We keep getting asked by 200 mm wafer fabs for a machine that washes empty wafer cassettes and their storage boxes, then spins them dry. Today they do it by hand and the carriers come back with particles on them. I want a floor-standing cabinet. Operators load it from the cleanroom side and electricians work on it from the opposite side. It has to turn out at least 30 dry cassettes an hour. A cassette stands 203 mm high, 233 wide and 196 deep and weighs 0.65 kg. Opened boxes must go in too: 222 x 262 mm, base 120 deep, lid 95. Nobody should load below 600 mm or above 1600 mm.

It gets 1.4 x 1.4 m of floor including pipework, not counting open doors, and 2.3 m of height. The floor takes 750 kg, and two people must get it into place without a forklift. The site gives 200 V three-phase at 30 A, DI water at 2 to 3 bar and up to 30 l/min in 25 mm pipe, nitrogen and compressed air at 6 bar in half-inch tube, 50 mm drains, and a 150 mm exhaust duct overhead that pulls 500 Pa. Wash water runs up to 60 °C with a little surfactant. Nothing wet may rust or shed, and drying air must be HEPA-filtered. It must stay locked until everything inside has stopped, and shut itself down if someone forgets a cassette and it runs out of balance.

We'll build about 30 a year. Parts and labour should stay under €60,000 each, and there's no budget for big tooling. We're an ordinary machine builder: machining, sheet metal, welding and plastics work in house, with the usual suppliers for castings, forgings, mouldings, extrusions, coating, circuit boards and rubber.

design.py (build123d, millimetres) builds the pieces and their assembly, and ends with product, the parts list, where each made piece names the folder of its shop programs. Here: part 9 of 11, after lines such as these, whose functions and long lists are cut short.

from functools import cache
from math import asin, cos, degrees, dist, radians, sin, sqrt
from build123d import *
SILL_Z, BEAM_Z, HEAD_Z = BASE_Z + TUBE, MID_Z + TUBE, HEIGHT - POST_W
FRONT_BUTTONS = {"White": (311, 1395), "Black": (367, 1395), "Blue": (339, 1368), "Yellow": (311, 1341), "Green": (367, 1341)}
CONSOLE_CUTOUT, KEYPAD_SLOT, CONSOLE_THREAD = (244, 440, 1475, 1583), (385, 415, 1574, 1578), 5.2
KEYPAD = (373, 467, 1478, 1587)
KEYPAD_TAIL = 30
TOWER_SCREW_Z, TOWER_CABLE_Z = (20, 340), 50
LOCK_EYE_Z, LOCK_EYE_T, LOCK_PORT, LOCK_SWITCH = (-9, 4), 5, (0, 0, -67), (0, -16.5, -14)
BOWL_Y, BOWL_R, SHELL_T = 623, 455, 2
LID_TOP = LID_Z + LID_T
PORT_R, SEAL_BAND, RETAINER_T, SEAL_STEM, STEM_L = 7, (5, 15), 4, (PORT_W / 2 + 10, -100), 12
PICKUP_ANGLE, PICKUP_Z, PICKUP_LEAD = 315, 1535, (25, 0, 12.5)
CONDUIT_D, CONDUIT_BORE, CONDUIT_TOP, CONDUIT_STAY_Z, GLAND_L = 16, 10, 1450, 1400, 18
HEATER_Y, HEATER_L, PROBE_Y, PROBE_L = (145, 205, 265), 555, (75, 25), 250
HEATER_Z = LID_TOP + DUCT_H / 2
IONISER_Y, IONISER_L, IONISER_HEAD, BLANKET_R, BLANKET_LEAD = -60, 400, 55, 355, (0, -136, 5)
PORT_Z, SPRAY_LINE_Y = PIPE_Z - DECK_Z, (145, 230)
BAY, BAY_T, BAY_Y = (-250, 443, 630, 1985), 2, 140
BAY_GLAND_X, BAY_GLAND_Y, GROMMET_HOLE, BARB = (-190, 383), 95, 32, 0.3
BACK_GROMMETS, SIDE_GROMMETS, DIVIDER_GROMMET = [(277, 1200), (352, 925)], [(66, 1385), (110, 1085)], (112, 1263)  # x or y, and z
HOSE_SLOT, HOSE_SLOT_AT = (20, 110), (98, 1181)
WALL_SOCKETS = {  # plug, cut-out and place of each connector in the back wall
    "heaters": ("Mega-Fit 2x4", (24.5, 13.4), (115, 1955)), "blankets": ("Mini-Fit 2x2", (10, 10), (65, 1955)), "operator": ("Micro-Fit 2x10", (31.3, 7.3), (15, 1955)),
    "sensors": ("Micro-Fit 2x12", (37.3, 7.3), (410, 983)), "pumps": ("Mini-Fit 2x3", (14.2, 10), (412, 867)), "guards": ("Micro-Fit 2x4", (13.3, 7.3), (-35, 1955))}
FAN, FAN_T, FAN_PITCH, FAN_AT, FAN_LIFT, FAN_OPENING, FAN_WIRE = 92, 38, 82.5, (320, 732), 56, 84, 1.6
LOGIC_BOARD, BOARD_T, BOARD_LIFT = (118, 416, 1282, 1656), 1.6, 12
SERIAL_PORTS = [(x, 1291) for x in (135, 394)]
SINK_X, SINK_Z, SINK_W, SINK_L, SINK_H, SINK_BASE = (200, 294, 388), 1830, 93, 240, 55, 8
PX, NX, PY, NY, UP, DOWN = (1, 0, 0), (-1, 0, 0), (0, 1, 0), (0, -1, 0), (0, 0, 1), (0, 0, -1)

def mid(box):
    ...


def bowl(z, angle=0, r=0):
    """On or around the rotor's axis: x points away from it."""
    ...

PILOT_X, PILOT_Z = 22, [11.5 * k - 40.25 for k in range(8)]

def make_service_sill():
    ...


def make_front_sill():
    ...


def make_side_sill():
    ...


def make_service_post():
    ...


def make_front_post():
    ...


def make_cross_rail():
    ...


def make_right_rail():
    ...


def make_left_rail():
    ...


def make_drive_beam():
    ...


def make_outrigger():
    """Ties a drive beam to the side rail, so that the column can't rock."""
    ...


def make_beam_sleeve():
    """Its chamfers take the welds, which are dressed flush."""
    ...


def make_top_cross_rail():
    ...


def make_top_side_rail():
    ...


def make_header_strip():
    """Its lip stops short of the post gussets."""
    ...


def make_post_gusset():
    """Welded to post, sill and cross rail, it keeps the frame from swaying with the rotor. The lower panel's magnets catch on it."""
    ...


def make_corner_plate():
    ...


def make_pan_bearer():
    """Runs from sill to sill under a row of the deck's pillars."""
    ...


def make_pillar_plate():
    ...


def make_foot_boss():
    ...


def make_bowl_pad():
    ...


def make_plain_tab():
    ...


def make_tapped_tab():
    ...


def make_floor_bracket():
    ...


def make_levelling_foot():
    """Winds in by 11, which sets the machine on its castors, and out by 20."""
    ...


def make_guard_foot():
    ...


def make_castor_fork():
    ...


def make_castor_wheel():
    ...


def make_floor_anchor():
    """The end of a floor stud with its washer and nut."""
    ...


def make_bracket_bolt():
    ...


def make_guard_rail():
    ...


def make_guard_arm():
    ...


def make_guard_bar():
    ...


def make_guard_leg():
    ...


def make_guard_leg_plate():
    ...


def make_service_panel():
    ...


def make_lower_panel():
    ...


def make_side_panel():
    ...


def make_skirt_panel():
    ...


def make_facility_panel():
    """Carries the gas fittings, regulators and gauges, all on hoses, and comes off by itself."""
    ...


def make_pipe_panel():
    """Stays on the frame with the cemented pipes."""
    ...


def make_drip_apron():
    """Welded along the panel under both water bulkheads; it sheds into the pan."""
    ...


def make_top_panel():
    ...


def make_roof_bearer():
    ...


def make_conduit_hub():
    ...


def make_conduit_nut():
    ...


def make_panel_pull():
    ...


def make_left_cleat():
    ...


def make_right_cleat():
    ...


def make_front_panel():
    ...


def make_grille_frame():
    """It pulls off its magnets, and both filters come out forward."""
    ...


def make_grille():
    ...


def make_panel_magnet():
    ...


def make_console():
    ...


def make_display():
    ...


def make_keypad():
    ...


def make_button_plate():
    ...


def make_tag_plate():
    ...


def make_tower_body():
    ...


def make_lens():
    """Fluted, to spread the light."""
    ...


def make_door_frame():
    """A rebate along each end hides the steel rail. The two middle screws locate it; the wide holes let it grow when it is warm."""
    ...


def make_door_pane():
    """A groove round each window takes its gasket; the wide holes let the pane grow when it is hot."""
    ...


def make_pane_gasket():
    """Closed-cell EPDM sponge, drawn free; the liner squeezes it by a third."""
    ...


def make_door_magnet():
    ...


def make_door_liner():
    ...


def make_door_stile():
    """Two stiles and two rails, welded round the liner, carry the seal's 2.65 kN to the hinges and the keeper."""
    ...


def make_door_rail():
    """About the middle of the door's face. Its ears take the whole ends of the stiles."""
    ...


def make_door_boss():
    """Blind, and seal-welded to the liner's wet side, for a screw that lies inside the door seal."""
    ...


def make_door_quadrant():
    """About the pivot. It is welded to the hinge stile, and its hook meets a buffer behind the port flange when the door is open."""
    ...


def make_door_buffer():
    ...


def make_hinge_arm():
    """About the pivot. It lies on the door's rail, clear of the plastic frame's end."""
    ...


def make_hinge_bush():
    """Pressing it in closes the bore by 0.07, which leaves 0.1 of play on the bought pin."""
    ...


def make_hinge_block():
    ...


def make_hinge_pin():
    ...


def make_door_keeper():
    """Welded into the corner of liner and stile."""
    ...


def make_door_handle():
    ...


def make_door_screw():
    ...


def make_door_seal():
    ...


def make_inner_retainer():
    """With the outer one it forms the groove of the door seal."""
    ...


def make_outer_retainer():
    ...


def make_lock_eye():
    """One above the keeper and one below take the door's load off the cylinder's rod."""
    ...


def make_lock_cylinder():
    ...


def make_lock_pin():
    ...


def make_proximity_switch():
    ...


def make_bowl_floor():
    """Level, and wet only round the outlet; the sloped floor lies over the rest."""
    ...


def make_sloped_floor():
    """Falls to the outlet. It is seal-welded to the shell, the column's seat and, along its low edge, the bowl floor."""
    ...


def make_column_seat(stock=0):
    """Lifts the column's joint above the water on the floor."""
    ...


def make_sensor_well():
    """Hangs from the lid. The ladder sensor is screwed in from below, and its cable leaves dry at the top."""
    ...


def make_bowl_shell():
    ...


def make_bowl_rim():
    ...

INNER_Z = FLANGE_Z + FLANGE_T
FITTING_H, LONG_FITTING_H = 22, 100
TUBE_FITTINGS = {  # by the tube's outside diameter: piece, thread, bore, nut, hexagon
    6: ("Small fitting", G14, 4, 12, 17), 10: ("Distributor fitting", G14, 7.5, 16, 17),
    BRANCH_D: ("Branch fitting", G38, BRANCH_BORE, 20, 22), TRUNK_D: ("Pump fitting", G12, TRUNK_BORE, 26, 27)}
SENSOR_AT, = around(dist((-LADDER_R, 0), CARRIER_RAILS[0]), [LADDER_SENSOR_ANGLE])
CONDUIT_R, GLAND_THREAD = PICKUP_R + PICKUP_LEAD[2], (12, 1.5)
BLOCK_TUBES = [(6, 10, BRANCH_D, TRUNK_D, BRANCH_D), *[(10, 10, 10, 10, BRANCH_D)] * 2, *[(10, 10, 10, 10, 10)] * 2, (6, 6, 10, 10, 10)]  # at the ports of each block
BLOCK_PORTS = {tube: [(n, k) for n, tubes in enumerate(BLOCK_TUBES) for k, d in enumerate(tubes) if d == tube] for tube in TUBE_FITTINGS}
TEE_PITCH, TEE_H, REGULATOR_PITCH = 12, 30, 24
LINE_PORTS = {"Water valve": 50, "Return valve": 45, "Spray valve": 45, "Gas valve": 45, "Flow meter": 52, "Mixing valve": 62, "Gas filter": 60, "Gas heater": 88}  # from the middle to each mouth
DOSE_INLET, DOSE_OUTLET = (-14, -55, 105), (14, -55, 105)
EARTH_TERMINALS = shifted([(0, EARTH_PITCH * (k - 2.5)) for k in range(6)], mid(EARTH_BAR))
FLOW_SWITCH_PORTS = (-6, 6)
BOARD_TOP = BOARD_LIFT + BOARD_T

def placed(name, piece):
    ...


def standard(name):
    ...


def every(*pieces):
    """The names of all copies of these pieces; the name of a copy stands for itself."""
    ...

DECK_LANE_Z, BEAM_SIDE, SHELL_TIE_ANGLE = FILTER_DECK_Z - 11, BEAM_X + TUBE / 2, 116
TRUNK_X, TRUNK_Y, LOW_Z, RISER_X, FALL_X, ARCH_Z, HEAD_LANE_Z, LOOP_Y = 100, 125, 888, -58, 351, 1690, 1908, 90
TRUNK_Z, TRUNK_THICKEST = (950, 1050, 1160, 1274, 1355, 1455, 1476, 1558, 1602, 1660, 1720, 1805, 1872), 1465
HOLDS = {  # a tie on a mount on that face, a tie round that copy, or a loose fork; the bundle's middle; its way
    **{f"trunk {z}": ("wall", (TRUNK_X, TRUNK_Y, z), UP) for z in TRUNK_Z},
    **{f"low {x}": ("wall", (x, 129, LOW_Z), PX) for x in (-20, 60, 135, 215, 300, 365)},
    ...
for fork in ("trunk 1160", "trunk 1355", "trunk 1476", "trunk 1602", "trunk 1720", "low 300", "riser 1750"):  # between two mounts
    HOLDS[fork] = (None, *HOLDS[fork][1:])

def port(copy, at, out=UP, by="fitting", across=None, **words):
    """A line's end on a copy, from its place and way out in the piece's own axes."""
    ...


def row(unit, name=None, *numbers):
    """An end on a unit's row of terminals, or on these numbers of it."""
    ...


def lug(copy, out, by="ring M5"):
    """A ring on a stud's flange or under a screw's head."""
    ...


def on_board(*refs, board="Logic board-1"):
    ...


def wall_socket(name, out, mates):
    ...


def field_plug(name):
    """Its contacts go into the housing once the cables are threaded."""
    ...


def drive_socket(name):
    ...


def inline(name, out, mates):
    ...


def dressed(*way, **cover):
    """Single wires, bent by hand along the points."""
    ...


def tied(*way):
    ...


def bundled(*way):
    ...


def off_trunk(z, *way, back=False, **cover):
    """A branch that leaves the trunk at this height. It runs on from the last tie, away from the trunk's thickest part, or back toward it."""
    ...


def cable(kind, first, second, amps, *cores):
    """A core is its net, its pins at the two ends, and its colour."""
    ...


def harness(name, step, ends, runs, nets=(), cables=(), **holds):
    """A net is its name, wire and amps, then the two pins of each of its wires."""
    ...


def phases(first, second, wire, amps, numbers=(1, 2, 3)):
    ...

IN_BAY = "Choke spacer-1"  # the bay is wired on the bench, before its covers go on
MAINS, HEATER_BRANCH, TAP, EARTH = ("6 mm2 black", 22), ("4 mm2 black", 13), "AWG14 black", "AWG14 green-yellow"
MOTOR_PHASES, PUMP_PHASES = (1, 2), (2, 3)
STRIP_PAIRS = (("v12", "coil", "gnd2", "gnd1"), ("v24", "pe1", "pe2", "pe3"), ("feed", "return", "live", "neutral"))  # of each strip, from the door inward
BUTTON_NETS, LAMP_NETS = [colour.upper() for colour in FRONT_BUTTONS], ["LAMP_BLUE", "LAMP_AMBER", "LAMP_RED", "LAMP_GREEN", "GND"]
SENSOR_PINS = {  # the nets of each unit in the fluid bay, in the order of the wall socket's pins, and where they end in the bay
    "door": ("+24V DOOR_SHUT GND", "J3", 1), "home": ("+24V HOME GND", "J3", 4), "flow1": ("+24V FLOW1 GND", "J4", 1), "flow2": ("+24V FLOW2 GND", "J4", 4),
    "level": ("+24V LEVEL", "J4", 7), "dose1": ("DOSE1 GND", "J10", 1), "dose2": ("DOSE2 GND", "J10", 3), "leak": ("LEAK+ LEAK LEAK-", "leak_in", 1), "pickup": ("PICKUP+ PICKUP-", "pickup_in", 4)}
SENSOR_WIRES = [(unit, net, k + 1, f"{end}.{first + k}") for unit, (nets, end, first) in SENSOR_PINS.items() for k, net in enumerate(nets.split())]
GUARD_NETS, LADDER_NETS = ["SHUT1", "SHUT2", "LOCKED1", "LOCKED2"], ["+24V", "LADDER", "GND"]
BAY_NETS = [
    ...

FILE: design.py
    # The guard relay passes it on while the loading door is shut (first channel) and its lock pin is home (second); both must open before it closes again
    ("MAIN_COIL", "AWG20 red", 0.1, "coil_.2 guarded.1"), ("GND", "AWG20 white", 0.1, "gnd2_.2 guarded.2"), ("SAFE", "AWG20 violet", 1.8, "guarded.4 J2.4"),
    *[(net, "AWG22 yellow", 0.02, f"guard.{k + 1} guards.{k + 1}") for k, net in enumerate(GUARD_NETS)],
    *[(net, "AWG22 white" if net == "GND" else "AWG22 blue", 0.02, f"J21.{k + 1} guards.{k + 5}") for k, net in enumerate(LADDER_NETS)],
    # The drive's logic and the holding brake, in twin ferrules from ahead of the safety relay's contact: STANDSTILL holds with the motor contactor out
    ("MAIN_FEED", "AWG20 blue", 0.9, "safe.1 logic.1"), ("GND", "AWG20 white", 0.9, "safety.2 logic.2"), ("SPARE_A1>BRAKE_FREE", "AWG22 yellow", 0.01, "J22.2 logic.3"),
    # Rotor drive and boost pump
    ("MOTOR_L1", "AWG16 black", 6, "motor_load.1 filter.1"), ("MOTOR_L2", "AWG16 black", 6, "motor_load.2 filter.3"),
    ("L1_CHOKED", "AWG16 black", 6, "choke.1 drive.1"), ("L2", "AWG16 black", 6, "choke.2 drive.2"),
    ("BRAKE+", "AWG16 black silicone", 1.4, "drive.4 brake1.1"), ("BRAKE-", "AWG16 black silicone", 1.4, "drive.5 brake2.1"),
    ("PUMP_L2", "AWG18 black", 3, "pump_breaker.2 CR1.3"), ("PUMP_L3", "AWG18 black", 3, "pump_breaker.3 CR1.4"),
    ("PUMP1", "AWG18 grey", 3, "CR1.5 pumps.1"), ("PUMP2", "AWG18 grey", 3, "CR1.6 pumps.2"),
    # Air heaters, in delta
    *[net for k in (1, 2, 3) for net in ((f"HEAT_L{k}", "AWG14 grey", 7.5, f"heater_load.{k} ssr{k}.1", f"heater_load.{k} heaters.{4 + (k + 1) % 3}"),
                                         (f"HEATER{k}", "AWG14 grey", 7.5, f"ssr{k}.2 heaters.{k}"))],
    # Gas heater by F11 and F12 4 A; blankets by F13 and F14 3.15 A, and each by F15 or F16 1.25 A
    ("L1", TAP, 3, "gas_tap.1 F11.1"), ("L3", TAP, 3, "gas_tap.3 F12.1"), ("GAS_L1", "AWG18 black", 3, "F11.2 CR2.3"), ("GAS_L3", "AWG18 black", 3, "F12.2 CR2.4"),
    ("GAS_ON", "AWG18 red", 3, "CR2.5 ssr4.1"), ("GAS1", "AWG18 red", 3, "ssr4.2 pumps.4"), ("GAS2", "AWG18 red", 3, "CR2.6 pumps.5"),
    ("L1", TAP, 2, "blanket_tap.1 F13.1"), ("L3", TAP, 2, "blanket_tap.3 F14.1"), ("BLANKET_L1", "AWG18 black", 2, "F13.2 CR3.3"), ("BLANKET_L3", "AWG18 black", 2, "F14.2 CR3.4"),
    ("BLANKET_ON", "AWG18 red", 2, "CR3.5 ssr5.1"), ("BLANKETS", "AWG18 red", 2, "ssr5.2 feed.1"), ("BLANKETS", "AWG18 red", 1, "feed.2 F15.1", "feed_.1 F16.1"),
    ("BLANKET1", "AWG18 red", 1, "F15.2 blankets.1"), ("BLANKET2", "AWG18 red", 1, "F16.2 blankets.3"),
    ("BLANKET_RETURN", "AWG18 red", 2, "CR3.6 return.1"), ("BLANKET_RETURN", "AWG18 red", 1, "return.2 blankets.2", "return_.1 blankets.4"),
    # Coils and check contacts
    *[net for k, (name, end) in enumerate((("HEATER", "heater_coil"), ("MOTOR", "motor_coil"), ("PUMP", "CR1"), ("GAS", "CR2"), ("BLANKET", "CR3")))
      for net in ((f"{name}_COIL", "AWG22 blue", 0.2, f"J8.{2 * k + 1} {end}.1"), ("GND", "AWG22 white", 0.2, f"J8.{2 * k + 2} {end}.2"))],
    ("MOTOR_ON", "AWG22 blue", 0.01, "J6.2 motor_coil.4"), ("HEATER_ON", "AWG22 blue", 0.01, "J6.4 heater_coil.4"),
    # Monitors and pressure switches; a monitor's contact is fed from its own supply terminal
    ("+24V", "AWG22 blue", 0.1, "J6.1 motor_coil.3", "J6.3 heater_coil.3", "J5.1 monitor.2", "J5.4 leak.1", "J5.7 limiter.1", "J5.10 air.1"),
    ("GND", "AWG22 white", 0.1, "J5.3 monitor.1", "J5.6 leak.3", "J5.9 limiter.3"),
    ("STEADY", "AWG22 blue", 0.01, "J5.2 monitor.4"), ("DRY", "AWG22 blue", 0.01, "J5.5 leak.2"), ("AIR_OK", "AWG22 blue", 0.01, "J5.11 air.2"),
    ("TEMP_OK", "AWG22 red", 0.3, "J5.8 limiter.2", "J5.12 exhaust.1"), ("HEAT_OK", "AWG22 red", 0.3, "J5.13 exhaust.2"),
    # To the wall sockets and the host port
    *[(net, "AWG22 white" if net == "GND" else "AWG22 blue", 0.6 if "dose" in unit else 0.02, f"{pin} sensors.{k + 1}") for k, (unit, net, _, pin) in enumerate(SENSOR_WIRES)],
    *[(net, "AWG22 blue", 0.01, f"J7.{2 * k + i} operator.{2 * k + i}") for k, button in enumerate(BUTTON_NETS) for i, net in ((1, "+24V"), (2, button))],
    *[(net, "AWG22 white" if net == "GND" else "AWG22 red", 0.05, f"J11.{k + 1} operator.{k + 13}") for k, net in enumerate(LAMP_NETS)],
    ("IONISER", "AWG22 orange", 0.2, "J9.1 operator.18"), ("GND", "AWG22 white", 0.2, "J9.2 operator.19"),
    ("HOST_TXD", "AWG24 brown", 0.01, "J17.2 plate.7"), ("HOST_RXD", "AWG24 orange", 0.01, "J17.3 plate.8"), ("GND", "AWG24 white", 0.01, "J17.5 plate.9"),
    # Earth; 0 V is earthed at one place
    ("PE", EARTH, 0, "bar1.1 pe1.1", "bar2.1 pe2.1", "bar3.1 pe3.1", "pe3.2 heaters.7"),
    ("PE", "AWG16 green-yellow", 0, "bar4.1 drive.3", "bar5.1 sink3.1", "sink3.1 sink2.1", "pe3_.2 sink1.1", "pe2.2 filter.2"),
    ("PE", "AWG18 green-yellow", 0, "pe1.2 transformer.5", "pe1_.1 supply24.3", "pe1_.2 supply12.3", "pe2_.1 pumps.3", "pe2_.2 pumps.6"),
    ("GND>PE", "AWG20 green-yellow", 0, "gnd2.2 pe3_.1")]


def strip_wiring():
    """A linked pair of ways has two screws above, and two below (its name ends in _)."""
    ends, runs = {}, [off_trunk(z, (72, 123, z), f"comb {k}", cover="ties") for k, z in enumerate((1434, 1506, 1593, 1624))]
    for k, names in enumerate(STRIP_PAIRS):
        for i, name in enumerate(names):
            for end, screws, comb in ((name, "upper", f"comb {k + 1}"), (name + "_", "lower", f"comb {k}"))[:1 if name == "v12" else 2]:
                ends[end], (_, y, z) = row(f"Terminal strip-{k + 1}", f"{screws} {i + 1}"), HOLDS[comb][1]
                runs.append(dressed(comb, (19, y, z), (11, ends[end]["at"].Y, z), end))
    return ends, runs


def bay_loom():
    """One tied trunk up the back wall, with a low lane over the drive, a shelf under the logic board, an arch over it, and a riser behind the control plate."""
    strips, strip_runs = strip_wiring()
    from_behind = {**{f"F{k + 1}": row(copy) for k, copy in enumerate(every("Fuse holder"))}, **{f"CR{k + 1}": row(copy) for k, copy in enumerate(every("Control relay"))}}
    ends = {
        **strips, **from_behind, **on_board(*[f"J{k}" for k in range(1, 12)], "J21", "J22"), "logic": drive_socket("logic"),
        "J17": {"on": "Logic board-1", "by": "D-sub 9", "at": (SERIAL_PORTS[0][0], BAY_Y - BOARD_TOP - 4.5, LOGIC_BOARD[2]), "out": DOWN, "row": PX},
        "choke": {"board": "Choke board-1", "ref": "J2", "out": DOWN},
        **{name: wall_socket(name, NY, "Operator.guards" if name == "guards" else f"{name.capitalize()}.plug") for name in WALL_SOCKETS},
        "guard": row("Guard relay", "inputs"), "guarded": row("Guard relay", "contacts"), "plate": inline("plate", PX, "Control plate.plug"), "drive": drive_socket("mains"),
        **{f"ssr{k + 1}": row(copy, "load") for k, copy in enumerate(every("Solid state relay"))},
        **{f"bar{k}": lug(f"Earth screw-{k}", PX, "ring M4") for k in range(1, 6)}, **{f"sink{k}": lug(f"Heat sink screw-{2 * k - 1}", UP if k > 1 else NX) for k in (1, 2, 3)},
        "main": row("Main contactor", "control"), "heater_coil": row("Heater contactor", "control"), "heater_load": row("Heater contactor", "load"),
        "motor_coil": row("Motor contactor", "control"), "motor_load": row("Motor contactor", "load", *MOTOR_PHASES), "pump_breaker": row("Branch breaker-1", "load", *PUMP_PHASES),
        "gas_tap": row("Distribution block", "load 4", 1, 3), "blanket_tap": row("Distribution block", "load 5", 1, 3), "transformer": row("Control transformer"),
        "safety": row("Safety relay", "inputs"), "safe": row("Safety relay", "contacts"), "interlock": row("Bay interlock"),
        "supply24": row("Valve supply", "line"), "out24": row("Valve supply", "load"), "supply12": row("Logic supply", "line"), "out12": row("Logic supply", "load"),
        "filter": row("Line filter", "line"), "brake1": row("Braking resistor", "upper"), "brake2": row("Braking resistor", "lower"),
        "fan": port("Drive fan-1", (30, FAN / 2, FAN_T / 2), PY, "lead", PX, pitch=3),
        "monitor": row("Vibration monitor", "supply", 1, 2, 3, 4), "pickup_in": row("Vibration monitor", "input", 4, 5), "leak": row("Leak monitor", "supply"),
        "leak_in": row("Leak monitor", "input"), "limiter": row("Temperature limiter", "supply"), "air": row("Air pressure switch"), "exhaust": row("Exhaust pressure switch")}
    foot, top = f"trunk {TRUNK_Z[0]}", f"trunk {TRUNK_Z[-1]}"
    runs = [
        tied(*[f"trunk {z}" for z in TRUNK_Z]), *strip_runs,
        *[off_trunk(end["at"].Z, (end["at"].X, 130, end["at"].Z), name, back=name in ("F11", "F12", "F13", "F14")) for name, end in from_behind.items()],
        *[off_trunk(ends[name]["at"].Z, (80, ends[name]["at"].Y, ends[name]["at"].Z), name) for name in ("out24", "supply24", "out12", "supply12")],
        *[off_trunk(z, (70, 132, z), f"bar{k + 1}", back=k != 3) for k, (_, z) in enumerate(EARTH_TERMINALS[:5])],
        *[off_trunk(z + 2 * rise, (92, LOOP_Y, z + rise), (123, LOOP_Y, z), f"J{k}")
          for k, z, rise in ((3, 1576, -3), (4, 1554, -14), (5, 1512, -8), (6, 1488, 4), (7, 1446, -14), (21, 1398, -8))],
        off_trunk(1241, (40, *DIVIDER_GROMMET), "tap fork"),
        *[dressed("tap fork", (-161.5, y, DIVIDER_GROMMET[1]), name) for name, y in (("gas_tap", 107), ("blanket_tap", 115))],
        # low lane
        tied(foot, (TRUNK_X, 129, LOW_Z), "low 60", "low -20", (-48, 129, LOW_Z), "drop"),
        dressed("low -20", (-42, 129, LOW_Z), (-32, 110, 930), (-32, 95, 980.5), "pump_breaker"),
        dressed("low -20", (-42, 129, LOW_Z), (-50, 82, 857), "motor_load"), dressed("low -20", (-48, 129, LOW_Z), (-50, 115, 846), "motor_coil"),
        dressed("drop", (-48, 130, 795), (-76, 72, 785), "safe"), dressed("drop", (-48, 130, 795), (-55, 70, 795), (-76, 50, 775), "safety"),
        dressed("drop", (-48, 130, 780), (-98, 120, 770), (-98, 90, 721), "transformer"),
        tied(foot, (TRUNK_X, 129, LOW_Z), "low 135", "low 215", "low 300", "low 365"),
        dressed("low 135", (160, 127, LOW_Z), (160, 116, 866), (113.5, 112, 866), "drive"), dressed("low 135", (156.5, 120, LOW_Z), "filter"), dressed("low 215", (246.5, 125, LOW_Z), "choke"),
        dressed("low 135", (204.5, 127, LOW_Z), (204.5, 112, 866), "logic"),
        dressed("low 300", (330, 129, LOW_Z), (339, 114, 830), "fan"), dressed("low 365", (385, 129, LOW_Z), (394, 48, 875), "interlock"),
        dressed("low 365", (385, 129, LOW_Z), (392, 100, 875), (412, 100, 867), "pumps"),
        dressed("low 365", (385, 129, LOW_Z), (415, 58, 860), (423, 58, 822), "brake1"), dressed("low 365", (385, 129, LOW_Z), (430, 54, 860), (423, 54, 702), "brake2"),
        # shelf and fall
        tied("trunk 1355", (TRUNK_X, TRUNK_Y, 1262), (106, 98, 1248), (150, 98, 1246), "shelf", "shelf end", (303, 100, 1246), (310, 129, 1205), (FALL_X, 130, 1205), "fall 1", "fall 2"),
        dressed("trunk 1274", (TRUNK_X, TRUNK_Y, 1212), (135, 120, 1212), "J17", cover="twisted"),
        dressed("shelf", (272, 98, 1246), (280, 73, 1230), (280, 73, 1194), "monitor"), dressed("shelf end", (268, 98, 1246), (272, 80, 1225), (272, 73, 1128), "pickup_in"),
        dressed("shelf end", (305, 98, 1246), (315, 122, 1246), "J2"), dressed("shelf end", (310, 98, 1246), (313.5, 116, 1200), "leak"),
        dressed("fall 2", (FALL_X, 130, 1066), (313.5, 121, 1066), "leak_in"), dressed("fall 1", (FALL_X, 128, 1060), (326.5, 114, 1058), "limiter"),
        dressed("fall 1", (FALL_X, 128, 1075), (365, 82, 1038), (402, 82, 1038), "air"), dressed("fall 2", (FALL_X + 2, 128, 1000), (375, 78, 930), (402, 78, 922), "exhaust"),
        tied("fall 2", (FALL_X + 1, 130, 1020), (375, 92, 990), (410, 92, 983), "sensors"),
        # arch and heat sinks
        tied("trunk 1660", (TRUNK_X, TRUNK_Y, ARCH_Z), "arch 1", "arch 2"), dressed("arch 1", (192, 124, ARCH_Z), "J1"),
        *[dressed(tie, (x - 6, 130, ARCH_Z), (x, LOOP_Y - 5, ARCH_Z - 8), (x, LOOP_Y - 5, 1651), ref)
          for tie, x, ref in (("arch 1", 158, "J8"), ("arch 2", 226, "J9"), ("arch 2", 250, "J10"), ("arch 2", 286, "J11"), ("arch 2", 324, "J22"))],
        off_trunk(1708, (128, 83, 1720), "sink1"), off_trunk(1748, (135, 79, 1752), (245, 76, 1750), "sink earth"),
        dressed("sink earth", (258, 83, 1744), "sink2"), dressed("sink earth", (352, 83, 1744), "sink3"),
        off_trunk(1835, (135, 79, 1860), "sink power"), dressed("sink power", (178, 79, 1860), (200, 61, 1864), "ssr4"), dressed("sink power", (268, 80, 1860), (294, 61, 1864), "ssr5"),
        tied("head", (42, 118, HEAD_LANE_Z), (60, 92, 1915), "roof 0", (135, 72, 1915), (135, 66, 1976), "roof 1", "roof 2"), dressed("roof 0", (115, 88, 1915), (115, 88, 1955), "heaters"),
        *[dressed(f"roof {min(k + 1, 2)}", (x, 61, 1976), f"ssr{k + 1}") for k, x in enumerate(SINK_X)],
        # head and riser
        *[dressed(top, (TRUNK_X, TRUNK_Y, 1915), (88, 108, 1934), (x, 92, z - 16), (x, 92, z), name) for name, (_, _, (x, z)) in WALL_SOCKETS.items() if x < TRUNK_X],
        tied(top, (TRUNK_X, 124, HEAD_LANE_Z), (70, 118, HEAD_LANE_Z), "head", (RISER_X, 124, HEAD_LANE_Z), "riser 1860", "riser 1750", "riser 1625"),
        dressed("riser 1860", (RISER_X, 127, 1842), (-72, 115, 1842), (-72, 115, 1882), (-107.5, 115, 1882), "guard"), dressed("riser 1750", (RISER_X, 127, 1705), (-107.5, 115, 1705), "guarded"),
        dressed("riser 1625", (RISER_X, 127, 1600), (-45, 60, 1595), "plate"), dressed("riser 1625", (RISER_X, 127, 1605), (-92.5, 98, 1585), "heater_load"),
        dressed("riser 1625", (RISER_X, 129, 1578), (-92.5, 126, 1578), "heater_coil"), tied("riser 1625", (RISER_X, 131, 1582), "coils", (-191, 124, 1582), "main")]
    return harness("Bay", IN_BAY, ends, runs, BAY_NETS)


PILOT_FEEDS = ["SAFE"] * 5 + ["STANDSTILL", "+24V", "SAFE"]
DRIVE_NETS = ["SPEED", "GND", "RUN", "REVERSE", "+24V", "DRIVE_OK", "STANDSTILL"]
CORE_COLOURS = ["white", "brown", "green", "yellow", "grey", "pink", "blue", "red", "black", "violet"] * 2  # DIN 47100


def straight(nets, first=1):
    """Cores for these nets, from that pin on at the first end and from pin 1 at the second."""
    return [f"{net} {first + k} {k + 1} {CORE_COLOURS[k]}" for k, net in enumerate(nets) if net]

def bay_links():
    """The small harnesses of the bay."""
    gates = {f"ssr{k + 1}": row(copy, "control") for k, copy in enumerate(every("Solid state relay"))}
    buttons = {"on": row("Contact block-1"), "off": row("Contact block-2"), "stop": row("Contact block-3"), "lamp": row("Lamp block")}
    return [
        harness("Choke feed", IN_BAY, {"filter": row("Line filter", "load"), "choke": {"board": "Choke board-1", "ref": "J1", "out": UP, "by": "screw"}},
                [dressed("filter", (156.5, 116, 1079), (246.5, 116, 1079), "choke")], phases("filter", "choke", "AWG16 black", 6, MOTOR_PHASES)),
        harness("Heater control", IN_BAY, {**on_board("J12"), **gates},
                [tied("J12", (411, 80, 1516), (433, 80, 1535), "side 1600", "gate 4", (434, 78, 1764), "gate 3", "gate 2"),
                 *[dressed(tie, (x + 30, 78, 1764), (x + 30, 68, 1858), (x, 61, 1858), f"ssr{k + 1}") for k, (tie, x) in enumerate(zip(("gate 2", "gate 3", "gate 4"), SINK_X))],
                 *[dressed(f"gate {k + 2}", (x + 25, 78, 1764), (x, 61, 1758), f"ssr{k + 4}") for k, x in enumerate(SINK_X[:2])]],
                [(net, "AWG22 blue", 0.02, f"J12.{2 * k + i} ssr{k + 1}.{i}") for k in range(len(gates)) for i, net in ((1, "+24V"), (2, f"SSR{k + 1}"))]),
        harness("Pilot valves", IN_BAY, {**on_board("J13"), **{name: row("Pilot valve bank", name) for name in ("lower", "upper")}},
                [tied("J13", (411, 80, 1455), (433, 80, 1450), (433, 118, 1438), "side 1415", "side 1285", (433, 118, 1260), (420, 92, 1248), "valve fork"),
                 dressed("valve fork", (336, 92, 1248), (336, 92, 1204), "upper"), dressed("valve fork", (330, 92, 1248), (330, 92, 1158), "lower")],
                [(net, "AWG22 red", 0.05, f"J13.{2 * k + i} {'upper' if k > 3 else 'lower'}.{2 * (k % 4) + i}") for k, feed in enumerate(PILOT_FEEDS)
                 for i, net in ((1, feed), (2, f"VALVE{k + 1}"))]),
        harness("Drive control", IN_BAY, {**on_board("J20"), "drive": drive_socket("control")},
                [["J20", 305, (322, 90, 1195), (300, 90, 1100), "speed tie", 260, (270, 110, 925), (190, 108, 915), "drive"]],
                cables=[cable(("7x0.25 screened cable", 6.4), "J20", "drive", 0.1, *straight(DRIVE_NETS))]),
        harness("Control plate", "Breaker screw-1", {**buttons, "host": row("Host socket"), "plug": {**inline("plate", NX, "Bay.plate"), "after": "@control plate"}},
                [tied("plug", (-126, 60, 1595), (-122, 82, 1615), (-108, 82, 1635), "plate 1", "plate 2"),
                 dressed("plate 1", (-108, 82, 1668), (-92, 70, 1660), (-72, 55, 1636), "host", cover="twisted"),
                 *[dressed("plate 1" if name == "stop" else "plate 2", (-108, 82, end["at"].Z - 8), (end["at"].X, 82, end["at"].Z), name) for name, end in buttons.items()]],
                [("STOP3", "AWG20 red", 0.1, "plug.1 stop.1"), ("STOP4", "AWG20 red", 0.1, "stop.2 off.1"), ("STOP5", "AWG20 red", 0.1, "off.2 plug.2"),
                 ("START1", "AWG20 red", 0.02, "plug.3 on.1"), ("START2", "AWG20 red", 0.02, "on.2 plug.4"),
                 ("MAIN_COIL", "AWG20 red", 0.02, "plug.5 lamp.1"), ("GND", "AWG20 white", 0.02, "lamp.2 plug.6"),
                 ("HOST_TXD", "AWG24 brown", 0.01, "plug.7 host.1"), ("HOST_RXD", "AWG24 orange", 0.01, "plug.8 host.2"), ("GND", "AWG24 white", 0.01, "plug.9 host.3")])]


# ---------------------------------------------------------------- wiring outside the bay

PTFE_PAIR = ("2x0.25 PTFE cable", 3.6)


def air_unit_wiring():
    heaters = {f"heater{k + 1}": port(copy, (0, 0, 35), UP, "lead", PX, pitch=8) for k, copy in enumerate(every("Air heater"))}
    blankets = {f"blanket{k + 1}": port(copy, BLANKET_LEAD, NY, "lead") for k, copy in enumerate(every("Blanket heater"))}
    return [
        harness("Heaters", "Bay screw", {"plug": field_plug("heaters"), "earth": lug("Earth stud-5", NY), **heaters},
                [dressed("plug", (115, 195, 1955), (365, 250, DECK_LANE_Z - 14), (365, 345, DECK_LANE_Z - 14), (365, 360, DECK_LANE_Z), "heater tie 1", "heater tie 2", "heater tie 3", "heater fork", cover="grey braid"),
                 dressed("heater tie 1", (365, 400, DECK_LANE_Z), (290, 410, 1801.5), "earth"),
                 *[dressed("heater fork" if k else "heater tie 3", (365, BOWL_Y + y, HEATER_Z), f"heater{k + 1}") for k, y in enumerate(HEATER_Y)]],
                [*[net for k in (1, 2, 3) for net in ((f"HEATER{k}", "AWG14 black silicone", 7.5, f"plug.{k} heater{k}.1"),
                                                      (f"HEAT_L{k % 3 + 1}", "AWG14 black silicone", 7.5, f"plug.{k + 3} heater{k}.2"))],
                 ("PE", EARTH + " silicone", 0, "plug.7 earth.1")]),
        harness("Blankets", "Bay screw", {"plug": field_plug("blankets"), **blankets},
                [bundled("plug", 140, "blanket fork"), ["blanket fork", 185, (185, 235, 1800), "blanket1"],
                 ["blanket fork", 160, (80, 255, 1815), "blanket tie 1", 282, "blanket tie 2", 260, (-340, 350, 1790), "blanket2"]],
                cables=[cable(("2x0.75 silicone cable", 5.6), "plug", f"blanket{k}", 1, f"BLANKET{k} {2 * k - 1} 1 brown", f"BLANKET_RETURN {2 * k} 2 blue") for k in (1, 2)])]


DOOR_GAP = (-229, 1051)  # between the door's stile and a rinse manifold
DISPLAY_NETS = ["GND", "+5V_DISPLAY", None, "RS", "GND", "ENABLE", *[f"DB{k}" for k in range(8)]]
KEYPAD_NETS = [f"KEY_ROW{k}" for k in range(4)] + [f"COLUMN{k}" for k in range(3)]


def operator_wiring():
    """Console, buttons and the door's safety switches along the left of the filter deck; probes, ioniser, ladder sensor and tower along its right."""
    buttons = {name.lower(): row(copy) for name, copy in zip(FRONT_BUTTONS, every("Contact block")[3:])}
    tail = Vector(mid(KEYPAD_SLOT)) - Vector(mid(KEYPAD))
    ends = {"plug": field_plug("operator"), **on_board("J14", "J15", "J19"), **buttons, "stop": row("Contact block-9"), "ioniser": port("Ioniser-1", (0, 0, IONISER_HEAD), UP, "lead"),
            "display": port("Display-1", (0, 0, -12.5), DOWN, "Dupont 2x7", PX), "keypad": port("Keypad-1", (tail.X, tail.Y, -KEYPAD_TAIL), DOWN, "Dupont 7", PX),
            "tower": port("Tower body-1", (0, TOWER_CABLE_Z, 0), DOWN, "JST PH 5", PX), "probe": port("Air probe-1", (0, 0, 22), UP, "lead"),
            "limit": port("Air probe-2", (0, 0, 22), UP, "lead"), "limiter": row("Temperature limiter", "input"), "guards": field_plug("guards"),
            "shut": port("Safety switch-1", (0, 0, 40), UP, "lead"), "locked": port("Lock cylinder-1", LOCK_SWITCH, UP, "lead"), "ladder": inline("ladder", PX, "Ladder lead.plug")}
    side_y, side_z = SIDE_GROMMETS[0]
    runs = [["J14", 340, (BAY[1], side_y, side_z + 5), (472, 120, 1405), (430, 175, 1480), "back 1"], ["J15", 385, (BAY[1], side_y, side_z - 5), (472, 120, 1395), (430, 183, 1470), "back 1"],
            ["J19", 500, (BACK_GROMMETS[0][0], BAY_Y, BACK_GROMMETS[0][1]), (310, 180, 1240), "back 1"],
            bundled("back 1", 182, "back 2", 145, "top fork"), bundled("plug", 360, (150, 175, 1850), "top fork"),
            bundled("top fork", 245, (230, 315, 1812), "rear 1", 222, "rear 2", 202, "rear 3", 200, "left 1", 262, "left 2", 262, "left 3", 205, "console tie"),
            ["console tie", 190, "display"], ["console tie", 135, "keypad"], dressed("console tie", (-370, 1096, 1650), (-350, 1030, 1580), (-307, 1045, 1492), "stop"),
            tied("console tie", (-370, 1096, 1650), (-355, 1025, 1580), (-339, 1025, 1480), "button fork"),
            *[dressed("button fork", (-339, 1025, end["at"].Z + 25), (end["at"].X, 1035, end["at"].Z), name) for name, end in buttons.items()],
            bundled("top fork", 295, (400, 320, 1795), "right 1", 297, "right 2"), ["right 2", 297, "right 3", 150, "tower tie 1", 252, "tower tie 2", 140, "tower"],
            ["right 1", 340, (395, 660, 1795), "probe"], ["right 1", 285, (390, 615, 1795), "limit"], ["right 1", 175, (395, 535, 1800), "ioniser"],
            ["limiter", 360, (345, 122, 933), (BACK_GROMMETS[1][0] - 6, BAY_Y, 932), (338, 165, 960), "limit tie", 347, "back 1"],
            bundled("guards", 430, (0, 215, 1900), (150, 190, 1835), "top fork"), ["right 3", 185, (385, 1075, 1822), (335, 1020, 1804), "ladder"],
            ["left 3", 295, (-290, 1065, 1720), (*DOOR_GAP, 1672), "shut"], ["left 3", 465, (-290, 1060, 1690), (*DOOR_GAP, 1540), "shell 1440", 229, (-190, 1049, 1330), "locked"]]
    nets = [*[(net, "AWG22 blue", 0.01, f"plug.{2 * k + i} {button.lower()}.{i}") for k, button in enumerate(BUTTON_NETS) for i, net in ((1, "+24V"), (2, button))],
            ("STOP2", "AWG20 red", 0.1, "plug.11 stop.1"), ("STOP3", "AWG20 red", 0.1, "plug.12 stop.2")]
    cables = [cable(("14x0.14 screened cable", 6.6), "J14", "display", 0.3, *straight(DISPLAY_NETS)), cable(("7x0.14 cable", 4.7), "J15", "keypad", 0.01, *straight(KEYPAD_NETS)),
              cable(("2x0.22 screened thermocouple cable", 4.6), "J19", "probe", 0, "PROBE+ 1 1 green", "GND 2 2 white"),
              cable(("5x0.25 cable", 5.2), "plug", "tower", 0.05, *straight(LAMP_NETS, 13)), cable(PTFE_PAIR, "plug", "ioniser", 0.2, *straight(["IONISER", "GND"], 18)),
              cable(("2x0.22 PTFE thermocouple cable", 3.5), "limit", "limiter", 0, "LIMIT+ 1 1 green", "LIMIT- 2 2 white"),
              cable(PTFE_PAIR, "guards", "shut", 0.02, *straight(GUARD_NETS[:2])), cable(PTFE_PAIR, "guards", "locked", 0.02, *straight(GUARD_NETS[2:], 3)),
              cable(("3x0.25 PTFE cable", 3.7), "guards", "ladder", 0.02, *straight(LADDER_NETS, 5))]
    return harness("Operator", "@front panel", ends, runs, nets, cables)


def wet_sensor_leads():
    """Each is threaded out of the bowl before its plug is screwed on, and stays with the lid or the column."""
    well = (SENSOR_AT[0], BOWL_Y + SENSOR_AT[1], LID_TOP)
    conduit = [bowl(z, PICKUP_ANGLE, CONDUIT_R).position for z in (BEAM_Z - 30, INNER_Z, CONDUIT_STAY_Z)]
    return [
        harness("Ladder lead", "@front panel", {"plug": {**inline("ladder", NX, "Operator.ladder"), "fitted_in_place": True}, "sensor": port("Ladder sensor-1", (0, 0, 40), UP, "lead")},
                [{"via": ["plug", 162, well, "sensor"], "cover": "sleeve"}], cables=[cable(("3x0.25 PTFE cable", 3.7), "plug", "sensor", 0.02, *straight(LADDER_NETS))]),
        harness("Pickup lead", "@front panel", {"plug": {**inline("pickup", NY, "Sensors.pickup"), "fitted_in_place": True}, "sensor": port("Vibration pickup-1", PICKUP_LEAD, PX, "lead")},
                [["plug", 1050, (78, 605, 522), *conduit, "gland", 51, "sensor"]],
                cables=[cable(("2x0.25 screened PTFE cable", 4.7), "plug", "sensor", 0.02, *straight(SENSOR_PINS["pickup"][0].split()))],
                gland={"by": "Pickup gland-1", "at": bowl(CONDUIT_TOP + GLAND_L / 2, PICKUP_ANGLE, CONDUIT_R).position, "along": UP})]


def fluid_bay_wiring():
    units = {"door": port("Door switch-1", (0, 0, 40), UP, "lead"), "home": port("Home switch-1", (0, 0, 40), UP, "lead"), "pickup": inline("pickup", PY, "Pickup lead.plug"),
             "flow1": row("Flow meter-1"), "flow2": row("Flow meter-2"), "dose1": row("Metering pump-1"), "dose2": row("Metering pump-2"),
             "level": row("Surfactant bottle"), "leak": row("Leak sensor")}
    kinds = {"door": ("3x0.25 PTFE cable", 3.7), "pickup": ("2x0.25 screened PTFE cable", 4.7), **dict.fromkeys(("level", "dose1", "dose2"), ("2x0.25 cable", 4.2))}
    floor = [(BAY_GLAND_X[1], BAY_GLAND_Y, BAY[2] + z) for z in (10, -15)]
    return [
        harness("Sensors", "@front panel", {"plug": field_plug("sensors"), **units},
                [bundled("plug", 335, (375, 200, 900), "sensor tie", 345, (310, 160, 585), "beam 230", 205, (146, 330, 545), "beam 420", 412, "beam 830"),
                 ["beam 230", 440, (120, 250, 470), (20, 140, 340), "flow1"], ["beam 230", 430, (130, 285, 480), (20, 230, 350), "flow2"],
                 ["beam 420", 245, (115, 490, 515), (50, 500, 520), "home"], ["beam 830", 255, (135, 875, 530), (105, 900, 505), (78, 865, 505), "pickup"],
                 ["beam 420", 585, (135, 500, 450), (110, 520, 200), (30, 590, 175), "leak"], ["beam 420", 385, "dose1"], ["beam 420", 500, (200, 620, 490), "dose2"], ["beam 830", 275, "level"],
                 ["beam 830", 185, (144, 910, 546), "beam 1000", 365, (110, 1060, 525), "rail tie", 305, (-270, 1058, 570), "switch 720", 212, "switch 930", 170, (*DOOR_GAP, 1003), "door"]],
                cables=[cable(kinds.get(unit, ("3x0.25 cable", 4.3)), "plug", unit, 0.6 if "dose" in unit else 0.02,
                              *[f"{net} {k + 1} {pin} {CORE_COLOURS[pin]}" for k, (owner, net, pin, _) in enumerate(SENSOR_WIRES) if owner == unit]) for unit in units]),
        harness("Pumps", "Bay screw", {"plug": field_plug("pumps"), "pump": row("Boost pump"), "gas": row("Gas heater")},
                [bundled("plug", 195, "pump tie", 425, (350, 150, 550), "cross tie", 265, (-40, 165, 545), "pump 250", 162, "pump 410"),
                 ["pump 410", 490, (-100, 500, 490), (-200, 690, 420), "pump"], ["pump 410", 470, (-100, 500, 500), (-180, 590, 500), (-250, 700, 530), "gas tie", 385, "gas"]],
                cables=[cable(("3x1 cable", 6.3), "plug", "pump", 3, "PUMP1 1 1 brown", "PUMP2 2 2 blue", "PE 3 3 green-yellow"),
                        cable(("3x0.75 cable", 5.7), "plug", "gas", 3, "GAS1 4 1 brown", "GAS2 5 2 blue", "PE 6 3 green-yellow")]),
        harness("Motor", "Bay screw",
                {"power": drive_socket("motor"), "feedback": drive_socket("resolver"),
                 "motor": port("Motor case-1", (85, -11, -215), PX, "lead"), "resolver": port("Motor case-1", (85, 11, -215), PX, "lead"),
                 "brake": port("Motor case-1", (85, 0, -228), PX, "lead")},
                [["power", 305, (100, 98, 882), (200, 90, 882), "motor fork"], ["feedback", 110, "motor fork"],
                 bundled("motor fork", 125, "latch tie", 610, *floor, (300, 115, 520), (150, 190, 510), "motor 270", 112, "motor 380"),
                 ["motor 380", 440, (170, 540, 380), "motor"], ["motor 380", 470, (185, 560, 390), "resolver"], ["motor 380", 485, (200, 545, 380), "brake"]],
                cables=[cable(("4x1 screened cable", 7.5), "power", "motor", 5, "U 1 1 brown", "V 2 2 black", "W 3 3 grey", "PE 4 4 green-yellow"),
                        cable(("6x0.25 screened cable", 6.1), "feedback", "resolver", 0.1, *straight(["REF+", "REF-", "SIN+", "SIN-", "COS+", "COS-"])),
                        cable(("2x0.5 cable", 5), "feedback", "brake", 0.5, *straight(["HOLD+", "HOLD-"], 9))]),
        harness("Exhaust", "Bay screw",
                {**{f"stack{k}": fitting("Stack", k) for k in (1, 2)}, **{f"switch{k + 1}": port("Exhaust pressure switch-1", (-30, y, 12), NX) for k, y in enumerate(FLOW_SWITCH_PORTS)}},
                [*[[f"switch{k}", 140, (BACK_GROMMETS[1][0], BAY_Y, z), "exhaust 1"] for k, z in ((1, 919), (2, 926))], bundled("exhaust 1", 447, "exhaust 2"),
                 ["exhaust 2", 435, (-275, 244, 908), (-350, 280, 895), (-455, 240, 878), "stack1"], ["exhaust 2", 425, (-275, 244, 928), (-350, 275, 926), (-455, 235, 922), "stack2"]],
                cables=[cable(PU_6, f"stack{k}", f"switch{k}", 0) for k in (1, 2)])]


# ---------------------------------------------------------------- hoses

def fitting(name, k):
    return port(every(f"{name} fitting")[k - 1], (0, 0, LONG_FITTING_H if name == "Column" else FITTING_H))


def tap(block_, k):
    tube = BLOCK_TUBES[block_ - 1][k - 1]
    return port(f"{TUBE_FITTINGS[tube][0]}-{BLOCK_PORTS[tube].index((block_ - 1, k - 1)) + 1}", (0, 0, FITTING_H))


def tee(k, way):
    return port(f"Pilot tee-{k}", (0, way * TEE_PITCH, TEE_H))


def inlet(copy):
    return port(copy, (-LINE_PORTS[copy.rpartition("-")[0]], 0, PORT_Z), NX)


def outlet(copy):
    return port(copy, (LINE_PORTS[copy.rpartition("-")[0]], 0, PORT_Z), PX)


def behind_panel(copy, depth=30):
    return port(copy, (0, 0, -depth), DOWN)


def regulator(k, way):
    return port(f"Gas regulator-{k}", (40 * way[0], 32 * way[1], 32), way)


HEADER, OUTER_WATER, INNER_WATER, INNER_GAS, OUTER_GAS, GAS_HEADER = range(1, 7)
PFA_10, PFA_6 = ("white PFA hose", 10), ("white PFA hose", 6)
PU_6, PU_4 = ("PU hose", 6), ("white PU hose", 4)
HOSES = {  # kind with its diameter, first end, cut length, points on the way, second end
    "Water bypass": (PFA_10, tap(HEADER, 2), 275, [(-215, 300, 290), (-250, 290, 215)], inlet("Return valve-1")),
    "Water return": (PFA_10, outlet("Return valve-1"), 65, [], behind_panel("Return bulkhead-1")),
    "Water gauge": (PFA_6, tap(HEADER, 1), 585, [(-270, 480, 450)], behind_panel("Pressure gauge-1", 28)),
    **{name: run for k, line, way in ((1, "Outer", -1), (2, "Inner", 1)) for name, run in (
        (f"{line} spray pilot", (PU_4, tee(1, way), 200, [], port(f"Spray valve-{k}", (0, 0, 95)))),
        (f"{line} purge pilot", (PU_4, tee(2, way), 205, [], port(f"Mixing valve-{k}", (0, 0, 90)))))},
    "Outer rinse 1": (PFA_10, tap(OUTER_WATER, 3), 800, [(220, 500, 420), (390, 800, 480)], fitting("Floor", 1)),
    "Outer rinse 2": (PFA_10, tap(OUTER_WATER, 2), 1105, [(150, 520, 430), (140, 760, 480), (-150, 980, 490)], fitting("Floor", 2)),
    "Outer rinse 3": (PFA_10, tap(OUTER_WATER, 1), 705, [(-20, 360, 400), (-330, 385, 480)], fitting("Floor", 3)),
    "Outer rinse 4": (PFA_10, tap(OUTER_WATER, 4), 415, [], fitting("Floor", 4)),
    "Inner rinse 1": (PFA_10, tap(INNER_WATER, 1), 375, [], fitting("Column", 1)),
    "Inner rinse 2": (PFA_10, tap(INNER_WATER, 2), 350, [], fitting("Column", 2)),
    "Inner rinse 3": (PFA_10, tap(INNER_WATER, 3), 355, [], fitting("Column", 3)),
    "Inner rinse 4": (PFA_10, tap(INNER_WATER, 4), 375, [], fitting("Column", 4)),
    "Outer suction": (PFA_6, port("Surfactant bottle-1", (-12, 0, 272)), 585, [(270, 820, 470), (280, 540, 385)], port("Metering pump-1", DOSE_INLET)),
    "Inner suction": (PFA_6, port("Surfactant bottle-1", (12, 0, 272)), 400, [(315, 840, 455)], port("Metering pump-2", DOSE_INLET)),
    "Outer dose": (PFA_6, port("Metering pump-1", DOSE_OUTLET), 485, [(345, 300, 385)], port("Mixing valve-1", (30, 0, 78))),
    "Inner dose": (PFA_6, port("Metering pump-2", DOSE_OUTLET), 600, [(355, 520, 350), (300, 320, 405), (308, 222, 288)], port("Mixing valve-2", (30, 0, 78))),
    "Nitrogen inlet": (PFA_10, behind_panel("Gas bulkhead-1"), 400, [(-375, 640, 330), (-385, 780, 310)], regulator(1, NX)),
    "Nitrogen gauge": (PFA_6, regulator(1, NY), 170, [(-420, 740, 440)], behind_panel("Pressure gauge-2", 28)),
    "Filter feed": (PFA_10, regulator(1, PX), 305, [(-440, 570, 260), (-390, 535, 200)], inlet("Gas filter-1")),
    "Heater feed": (PFA_10, outlet("Gas filter-1"), 62, [], inlet("Gas heater-1")),
    "Hot nitrogen": (PFA_10, outlet("Gas heater-1"), 260, [(-340, 1015, 235), (-290, 1018, 285)], tap(GAS_HEADER, 5)),
    "Inner gas valve": (PFA_10, tap(GAS_HEADER, 4), 260, [(-210, 935, 290), (-200, 885, 225)], inlet("Gas valve-1")),
    "Outer gas valve": (PFA_10, tap(GAS_HEADER, 3), 365, [(-235, 985, 335), (-210, 1030, 275), (-200, 1000, 205)], inlet("Gas valve-2")),
    "Outer purge": (PFA_6, tap(GAS_HEADER, 2), 1135, [(-150, 780, 350), (-110, 480, 350), (150, 190, 350)], port("Mixing valve-1", (-30, 0, 78))),
    "Inner purge": (PFA_6, tap(GAS_HEADER, 1), 1025, [(-150, 760, 325), (-100, 480, 325), (40, 300, 320), (190, 262, 320)], port("Mixing valve-2", (-30, 0, 78))),
    "Inner gas": (PFA_10, outlet("Gas valve-1"), 275, [(10, 865, 240), (45, 825, 290)], tap(INNER_GAS, 5)),
    "Outer gas": (PFA_10, outlet("Gas valve-2"), 260, [(0, 985, 235), (55, 984, 285)], tap(OUTER_GAS, 5)),
    "Outer jet 1": (PFA_10, tap(OUTER_GAS, 3), 540, [(170, 950, 440), (310, 955, 500)], fitting("Floor", 5)),
    "Outer jet 2": (PFA_10, tap(OUTER_GAS, 4), 625, [(0, 955, 380), (-230, 985, 450)], fitting("Floor", 6)),
    "Outer jet 3": (PFA_10, tap(OUTER_GAS, 2), 970, [(0, 850, 410), (-170, 720, 490), (-300, 400, 520)], fitting("Floor", 7)),
    "Outer jet 4": (PFA_10, tap(OUTER_GAS, 1), 815, [(180, 720, 400), (250, 400, 480)], fitting("Floor", 8)),
    "Inner jet 1": (PFA_10, tap(INNER_GAS, 1), 365, [], fitting("Column", 5)),
    "Inner jet 2": (PFA_10, tap(INNER_GAS, 2), 345, [], fitting("Column", 6)),
    "Inner jet 3": (PFA_10, tap(INNER_GAS, 3), 345, [], fitting("Column", 7)),
    "Inner jet 4": (PFA_10, tap(INNER_GAS, 4), 365, [], fitting("Column", 8)),
    "Air inlet": (PFA_10, behind_panel("Gas bulkhead-2"), 520, [(-345, 580, 370), (-380, 750, 380)], regulator(2, NX)),
    "Air gauge": (PU_6, regulator(2, PY), 150, [(-425, 890, 440)], behind_panel("Pressure gauge-3", 28)),
    "Air sensing": (PU_6, port("Pilot valve bank-1", (-PILOT_X, -60, 14), NY), 105, [(362, 120, 1070)], port("Air pressure switch-1", (-30, 0, 12), NX))}


def hose(name):
    kind, first, length, way, second = HOSES[name]
    return harness(name, "@facility panel", {"a": first, "b": second}, [["a", length, *way, "b"]], cables=[cable(kind, "a", "b", 0)])


def pilot_air():
    """The supply of the valve bank and its eight outputs, which leave by the bay's side; tees share one between the spray valves and one between the purge checks.
    The door seal is fed through its own regulator."""
    users = {"inlet": port("Water valve-1", (0, 0, 95)), "spray": tee(1, 0), "diverter": port("Drain diverter-1", (52, 0, -100), PX),
             "inner": port("Gas valve-1", (0, 0, 95)), "outer": port("Gas valve-2", (0, 0, 95)), "lock": port("Lock cylinder-1", LOCK_PORT, DOWN),
             "reducer": port("Seal regulator-1", (0, -REGULATOR_PITCH, TEE_H)), "purge": tee(2, 0)}
    seal = {"reduced": port("Seal regulator-1", (0, REGULATOR_PITCH, TEE_H)), "seal": port("Door seal-1", (*SEAL_STEM, -STEM_L), DOWN)}
    valves = {f"v{k + 1}": port("Pilot valve bank-1", (PILOT_X, z, BAY_Y - HOSE_SLOT_AT[0]), PX) for k, z in enumerate(PILOT_Z)}
    runs = [*[[name, 166 + 12 * k, (448, HOSE_SLOT_AT[0], end["at"].Z - 3), (458 + 2 * k, HOSE_SLOT_AT[0] + 5 * (k % 3 - 1), end["at"].Z - 35), "hose 1000"] for k, (name, end) in enumerate(valves.items())],
            ["bank", 145, (BAY[1], *SIDE_GROMMETS[1]), "hose 1000"],
            bundled("hose 1000", 325, (460, 150, 850), "hose 700", 375, (428, 162, 600), (415, 110, 510), "purge fork", 485, (-20, 85, 515), "pilot 180", 795, (-135, 470, 520), (-135, 780, 520), "pilot 860"),
            ["purge fork", 350, "purge"], ["purge fork", 485, (110, 130, 420), "spray"], ["pilot 180", 505, "inlet"], ["pilot 180", 350, "diverter"],
            ["pilot 860", 435, "reducer"], ["pilot 860", 450, "reduced"],
            ["pilot 860", 335, "inner"], ["pilot 860", 360, "outer"], ["pilot 860", 510, (-330, 1000, 400), "air"],
            ["pilot 860", 495, (-200, 960, 535), (-345, 1040, 580), "door 720", 302, "door 1020", 148, "lock tie", 128, (-240, 1049, 1118), "shell 1118", 80, "lock"], ["lock tie", 170, (*DOOR_GAP, 1132), "seal"]]
    return harness("Pilot air", "@facility panel", {**users, **seal, **valves, "air": regulator(2, PX), "bank": port("Pilot valve bank-1", (PILOT_X, -60, 14), NY)}, runs,
                   cables=[cable(PU_6, "air", "bank", 0), cable(PU_4, *seal, 0), *[cable(PU_4, valve, user, 0) for valve, user in zip(valves, users)]])


if __name__ == "__main__":
    assembly = Compound(children=[
        *placed("Service sill", make_service_sill()),  # Service sill
        *placed("Front sill", make_front_sill()),  # Front sill
        *placed("Side sill", make_side_sill()),  # Side sill
        *placed("Service post", make_service_post()),  # Service post
        *placed("Front post", make_front_post()),  # Front post
        *placed("Cross rail", make_cross_rail()),  # Cross rail
        *placed("Right rail", make_right_rail()),  # Right rail
        *placed("Left rail", make_left_rail()),  # Left rail
        *placed("Drive beam", make_drive_beam()),  # Drive beam
        *placed("Outrigger", make_outrigger()),  # Outrigger
        *placed("Beam sleeve", make_beam_sleeve()),  # Beam sleeve
        *placed("Top cross rail", make_top_cross_rail()),  # Top cross rail
        *placed("Top side rail", make_top_side_rail()),  # Top side rail
        *placed("Header strip", make_header_strip()),  # Header strip
        *placed("Post gusset", make_post_gusset()),  # Post gusset
        *placed("Corner plate", make_corner_plate()),  # Corner plate
        *placed("Pan bearer", make_pan_bearer()),  # Pan bearer
        *placed("Pillar plate", make_pillar_plate()),  # Pillar plate
        *placed("Foot boss", make_foot_boss()),  # Foot boss
        *placed("Bowl pad", make_bowl_pad()),  # Bowl pad
        *placed("Plain tab", make_plain_tab()),  # Plain tab
        *placed("Tapped tab", make_tapped_tab()),  # Tapped tab
        *placed("Levelling foot", make_levelling_foot()),  # Levelling foot
        *standard("Foot nut"),  # Foot nut
        *placed("Castor fork", make_castor_fork()),  # Castor fork
        *placed("Castor wheel", make_castor_wheel()),  # Castor wheel
        *placed("Floor bracket", make_floor_bracket()),  # Floor bracket
        *placed("Bracket bolt", make_bracket_bolt()),  # Bracket bolt
        *placed("Floor anchor", make_floor_anchor()),  # Floor anchor
        *standard("Trim screw"),  # Trim screw
        *placed("Guard bar", make_guard_bar()),  # Guard bar
        *placed("Guard arm", make_guard_arm()),  # Guard arm
        *placed("Guard rail", make_guard_rail()),  # Guard rail
        *placed("Guard leg", make_guard_leg()),  # Guard leg
        *placed("Guard leg plate", make_guard_leg_plate()),  # Guard leg plate
        *placed("Guard foot", make_guard_foot()),  # Guard foot
        *standard("Guard foot nut"),  # Guard foot nut
        *standard("Guard screw"),  # Guard screw
        *placed("Service panel", make_service_panel()),  # Service panel
        *standard("Panel insert"),  # Panel insert
        *standard("Insert screw"),  # Insert screw
        *placed("Lower panel", make_lower_panel()),  # Lower panel
        *placed("Panel magnet", make_panel_magnet()),  # Panel magnet
        *placed("Panel pull", make_panel_pull()),  # Panel pull
        *placed("Side panel", make_side_panel()),  # Side panel
        *placed("Skirt panel", make_skirt_panel()),  # Skirt panel
        *placed("Facility panel", make_facility_panel()),  # Facility panel
        *placed("Pipe panel", make_pipe_panel()),  # Pipe panel
        *placed("Drip apron", make_drip_apron()),  # Drip apron
        *standard("Panel screw"),  # Panel screw
        *placed("Roof bearer", make_roof_bearer()),  # Roof bearer
        *placed("Top panel", make_top_panel()),  # Top panel
        *placed("Conduit hub", make_conduit_hub()),  # Conduit hub
        *placed("Conduit nut", make_conduit_nut()),  # Conduit nut
        *standard("Top panel screw"),  # Top panel screw
        *placed("Left cleat", make_left_cleat()),  # Left cleat
        *placed("Right cleat", make_right_cleat()),  # Right cleat
        *standard("Cleat screw"),  # Cleat screw
        *placed("Front panel", make_front_panel()),  # Front panel
        *placed("Grille frame", make_grille_frame()),  # Grille frame
        *placed("Grille", make_grille()),  # Grille
        *standard("Tapping screw"),  # Tapping screw
        *placed("Console", make_console()),  # Console
        *standard("Console screw"),  # Console screw
        *placed("Display", make_display()),  # Display
        *standard("Display screw"),  # Display screw
        *placed("Keypad", make_keypad()),  # Keypad
        *placed("Button plate", make_button_plate()),  # Button plate
        *placed("Tag plate", make_tag_plate()),  # Tag plate
        *standard("Tag screw"),  # Tag screw
        *placed("Tower body", make_tower_body()),  # Tower body
        *placed("Blue lens", make_lens()),  # Blue lens
        *placed("Amber lens", make_lens()),  # Amber lens
        *placed("Red lens", make_lens()),  # Red lens
        *placed("Green lens", make_lens()),  # Green lens
        *standard("Tower screw"),  # Tower screw
        *placed("Door frame", make_door_frame()),  # Door frame
        *placed("Door pane", make_door_pane()),  # Door pane
        *placed("Pane gasket", make_pane_gasket()),  # Pane gasket
        *placed("Door magnet", make_door_magnet()),  # Door magnet
        *placed("Door liner", make_door_liner()),  # Door liner
        *placed("Door stile", make_door_stile()),  # Door stile
        *placed("Door rail", make_door_rail()),  # Door rail
        *placed("Door boss", make_door_boss()),  # Door boss
        *placed("Door quadrant", make_door_quadrant()),  # Door quadrant
        *placed("Door buffer", make_door_buffer()),  # Door buffer
        *placed("Door screw", make_door_screw()),  # Door screw
        *placed("Door handle", make_door_handle()),  # Door handle
        *standard("Handle screw"),  # Handle screw
        *placed("Hinge arm", make_hinge_arm()),  # Hinge arm
        *placed("Hinge block", make_hinge_block()),  # Hinge block
        *standard("Hinge block screw"),  # Hinge block screw

        *placed("Hinge bush", make_hinge_bush()),  # Hinge bush
        *placed("Hinge pin", make_hinge_pin()),  # Hinge pin
        *placed("Door keeper", make_door_keeper()),  # Door keeper
        *placed("Lock eye", make_lock_eye()),  # Lock eye
        *placed("Inner retainer", make_inner_retainer()),  # Inner retainer
        *placed("Outer retainer", make_outer_retainer()),  # Outer retainer
        *placed("Door seal", make_door_seal()),  # Door seal
        *placed("Lock cylinder", make_lock_cylinder()),  # Lock cylinder
        *placed("Lock pin", make_lock_pin()),  # Lock pin
        *standard("Lock screw"),  # Lock screw
        *placed("Door switch", make_proximity_switch()),  # Door switch
        *placed("Safety switch", make_proximity_switch()),  # Safety switch
        *placed("Bowl floor", make_bowl_floor()),  # Bowl floor
        *placed("Column seat", make_column_seat()),  # Column seat
        *placed("Sloped floor", make_sloped_floor()),  # Sloped floor
        *placed("Bowl shell", make_bowl_shell()),  # Bowl shell
        *placed("Bowl rim", make_bowl_rim()),  # Bowl rim
        *placed("Sensor well", make_sensor_well()),  # Sensor well
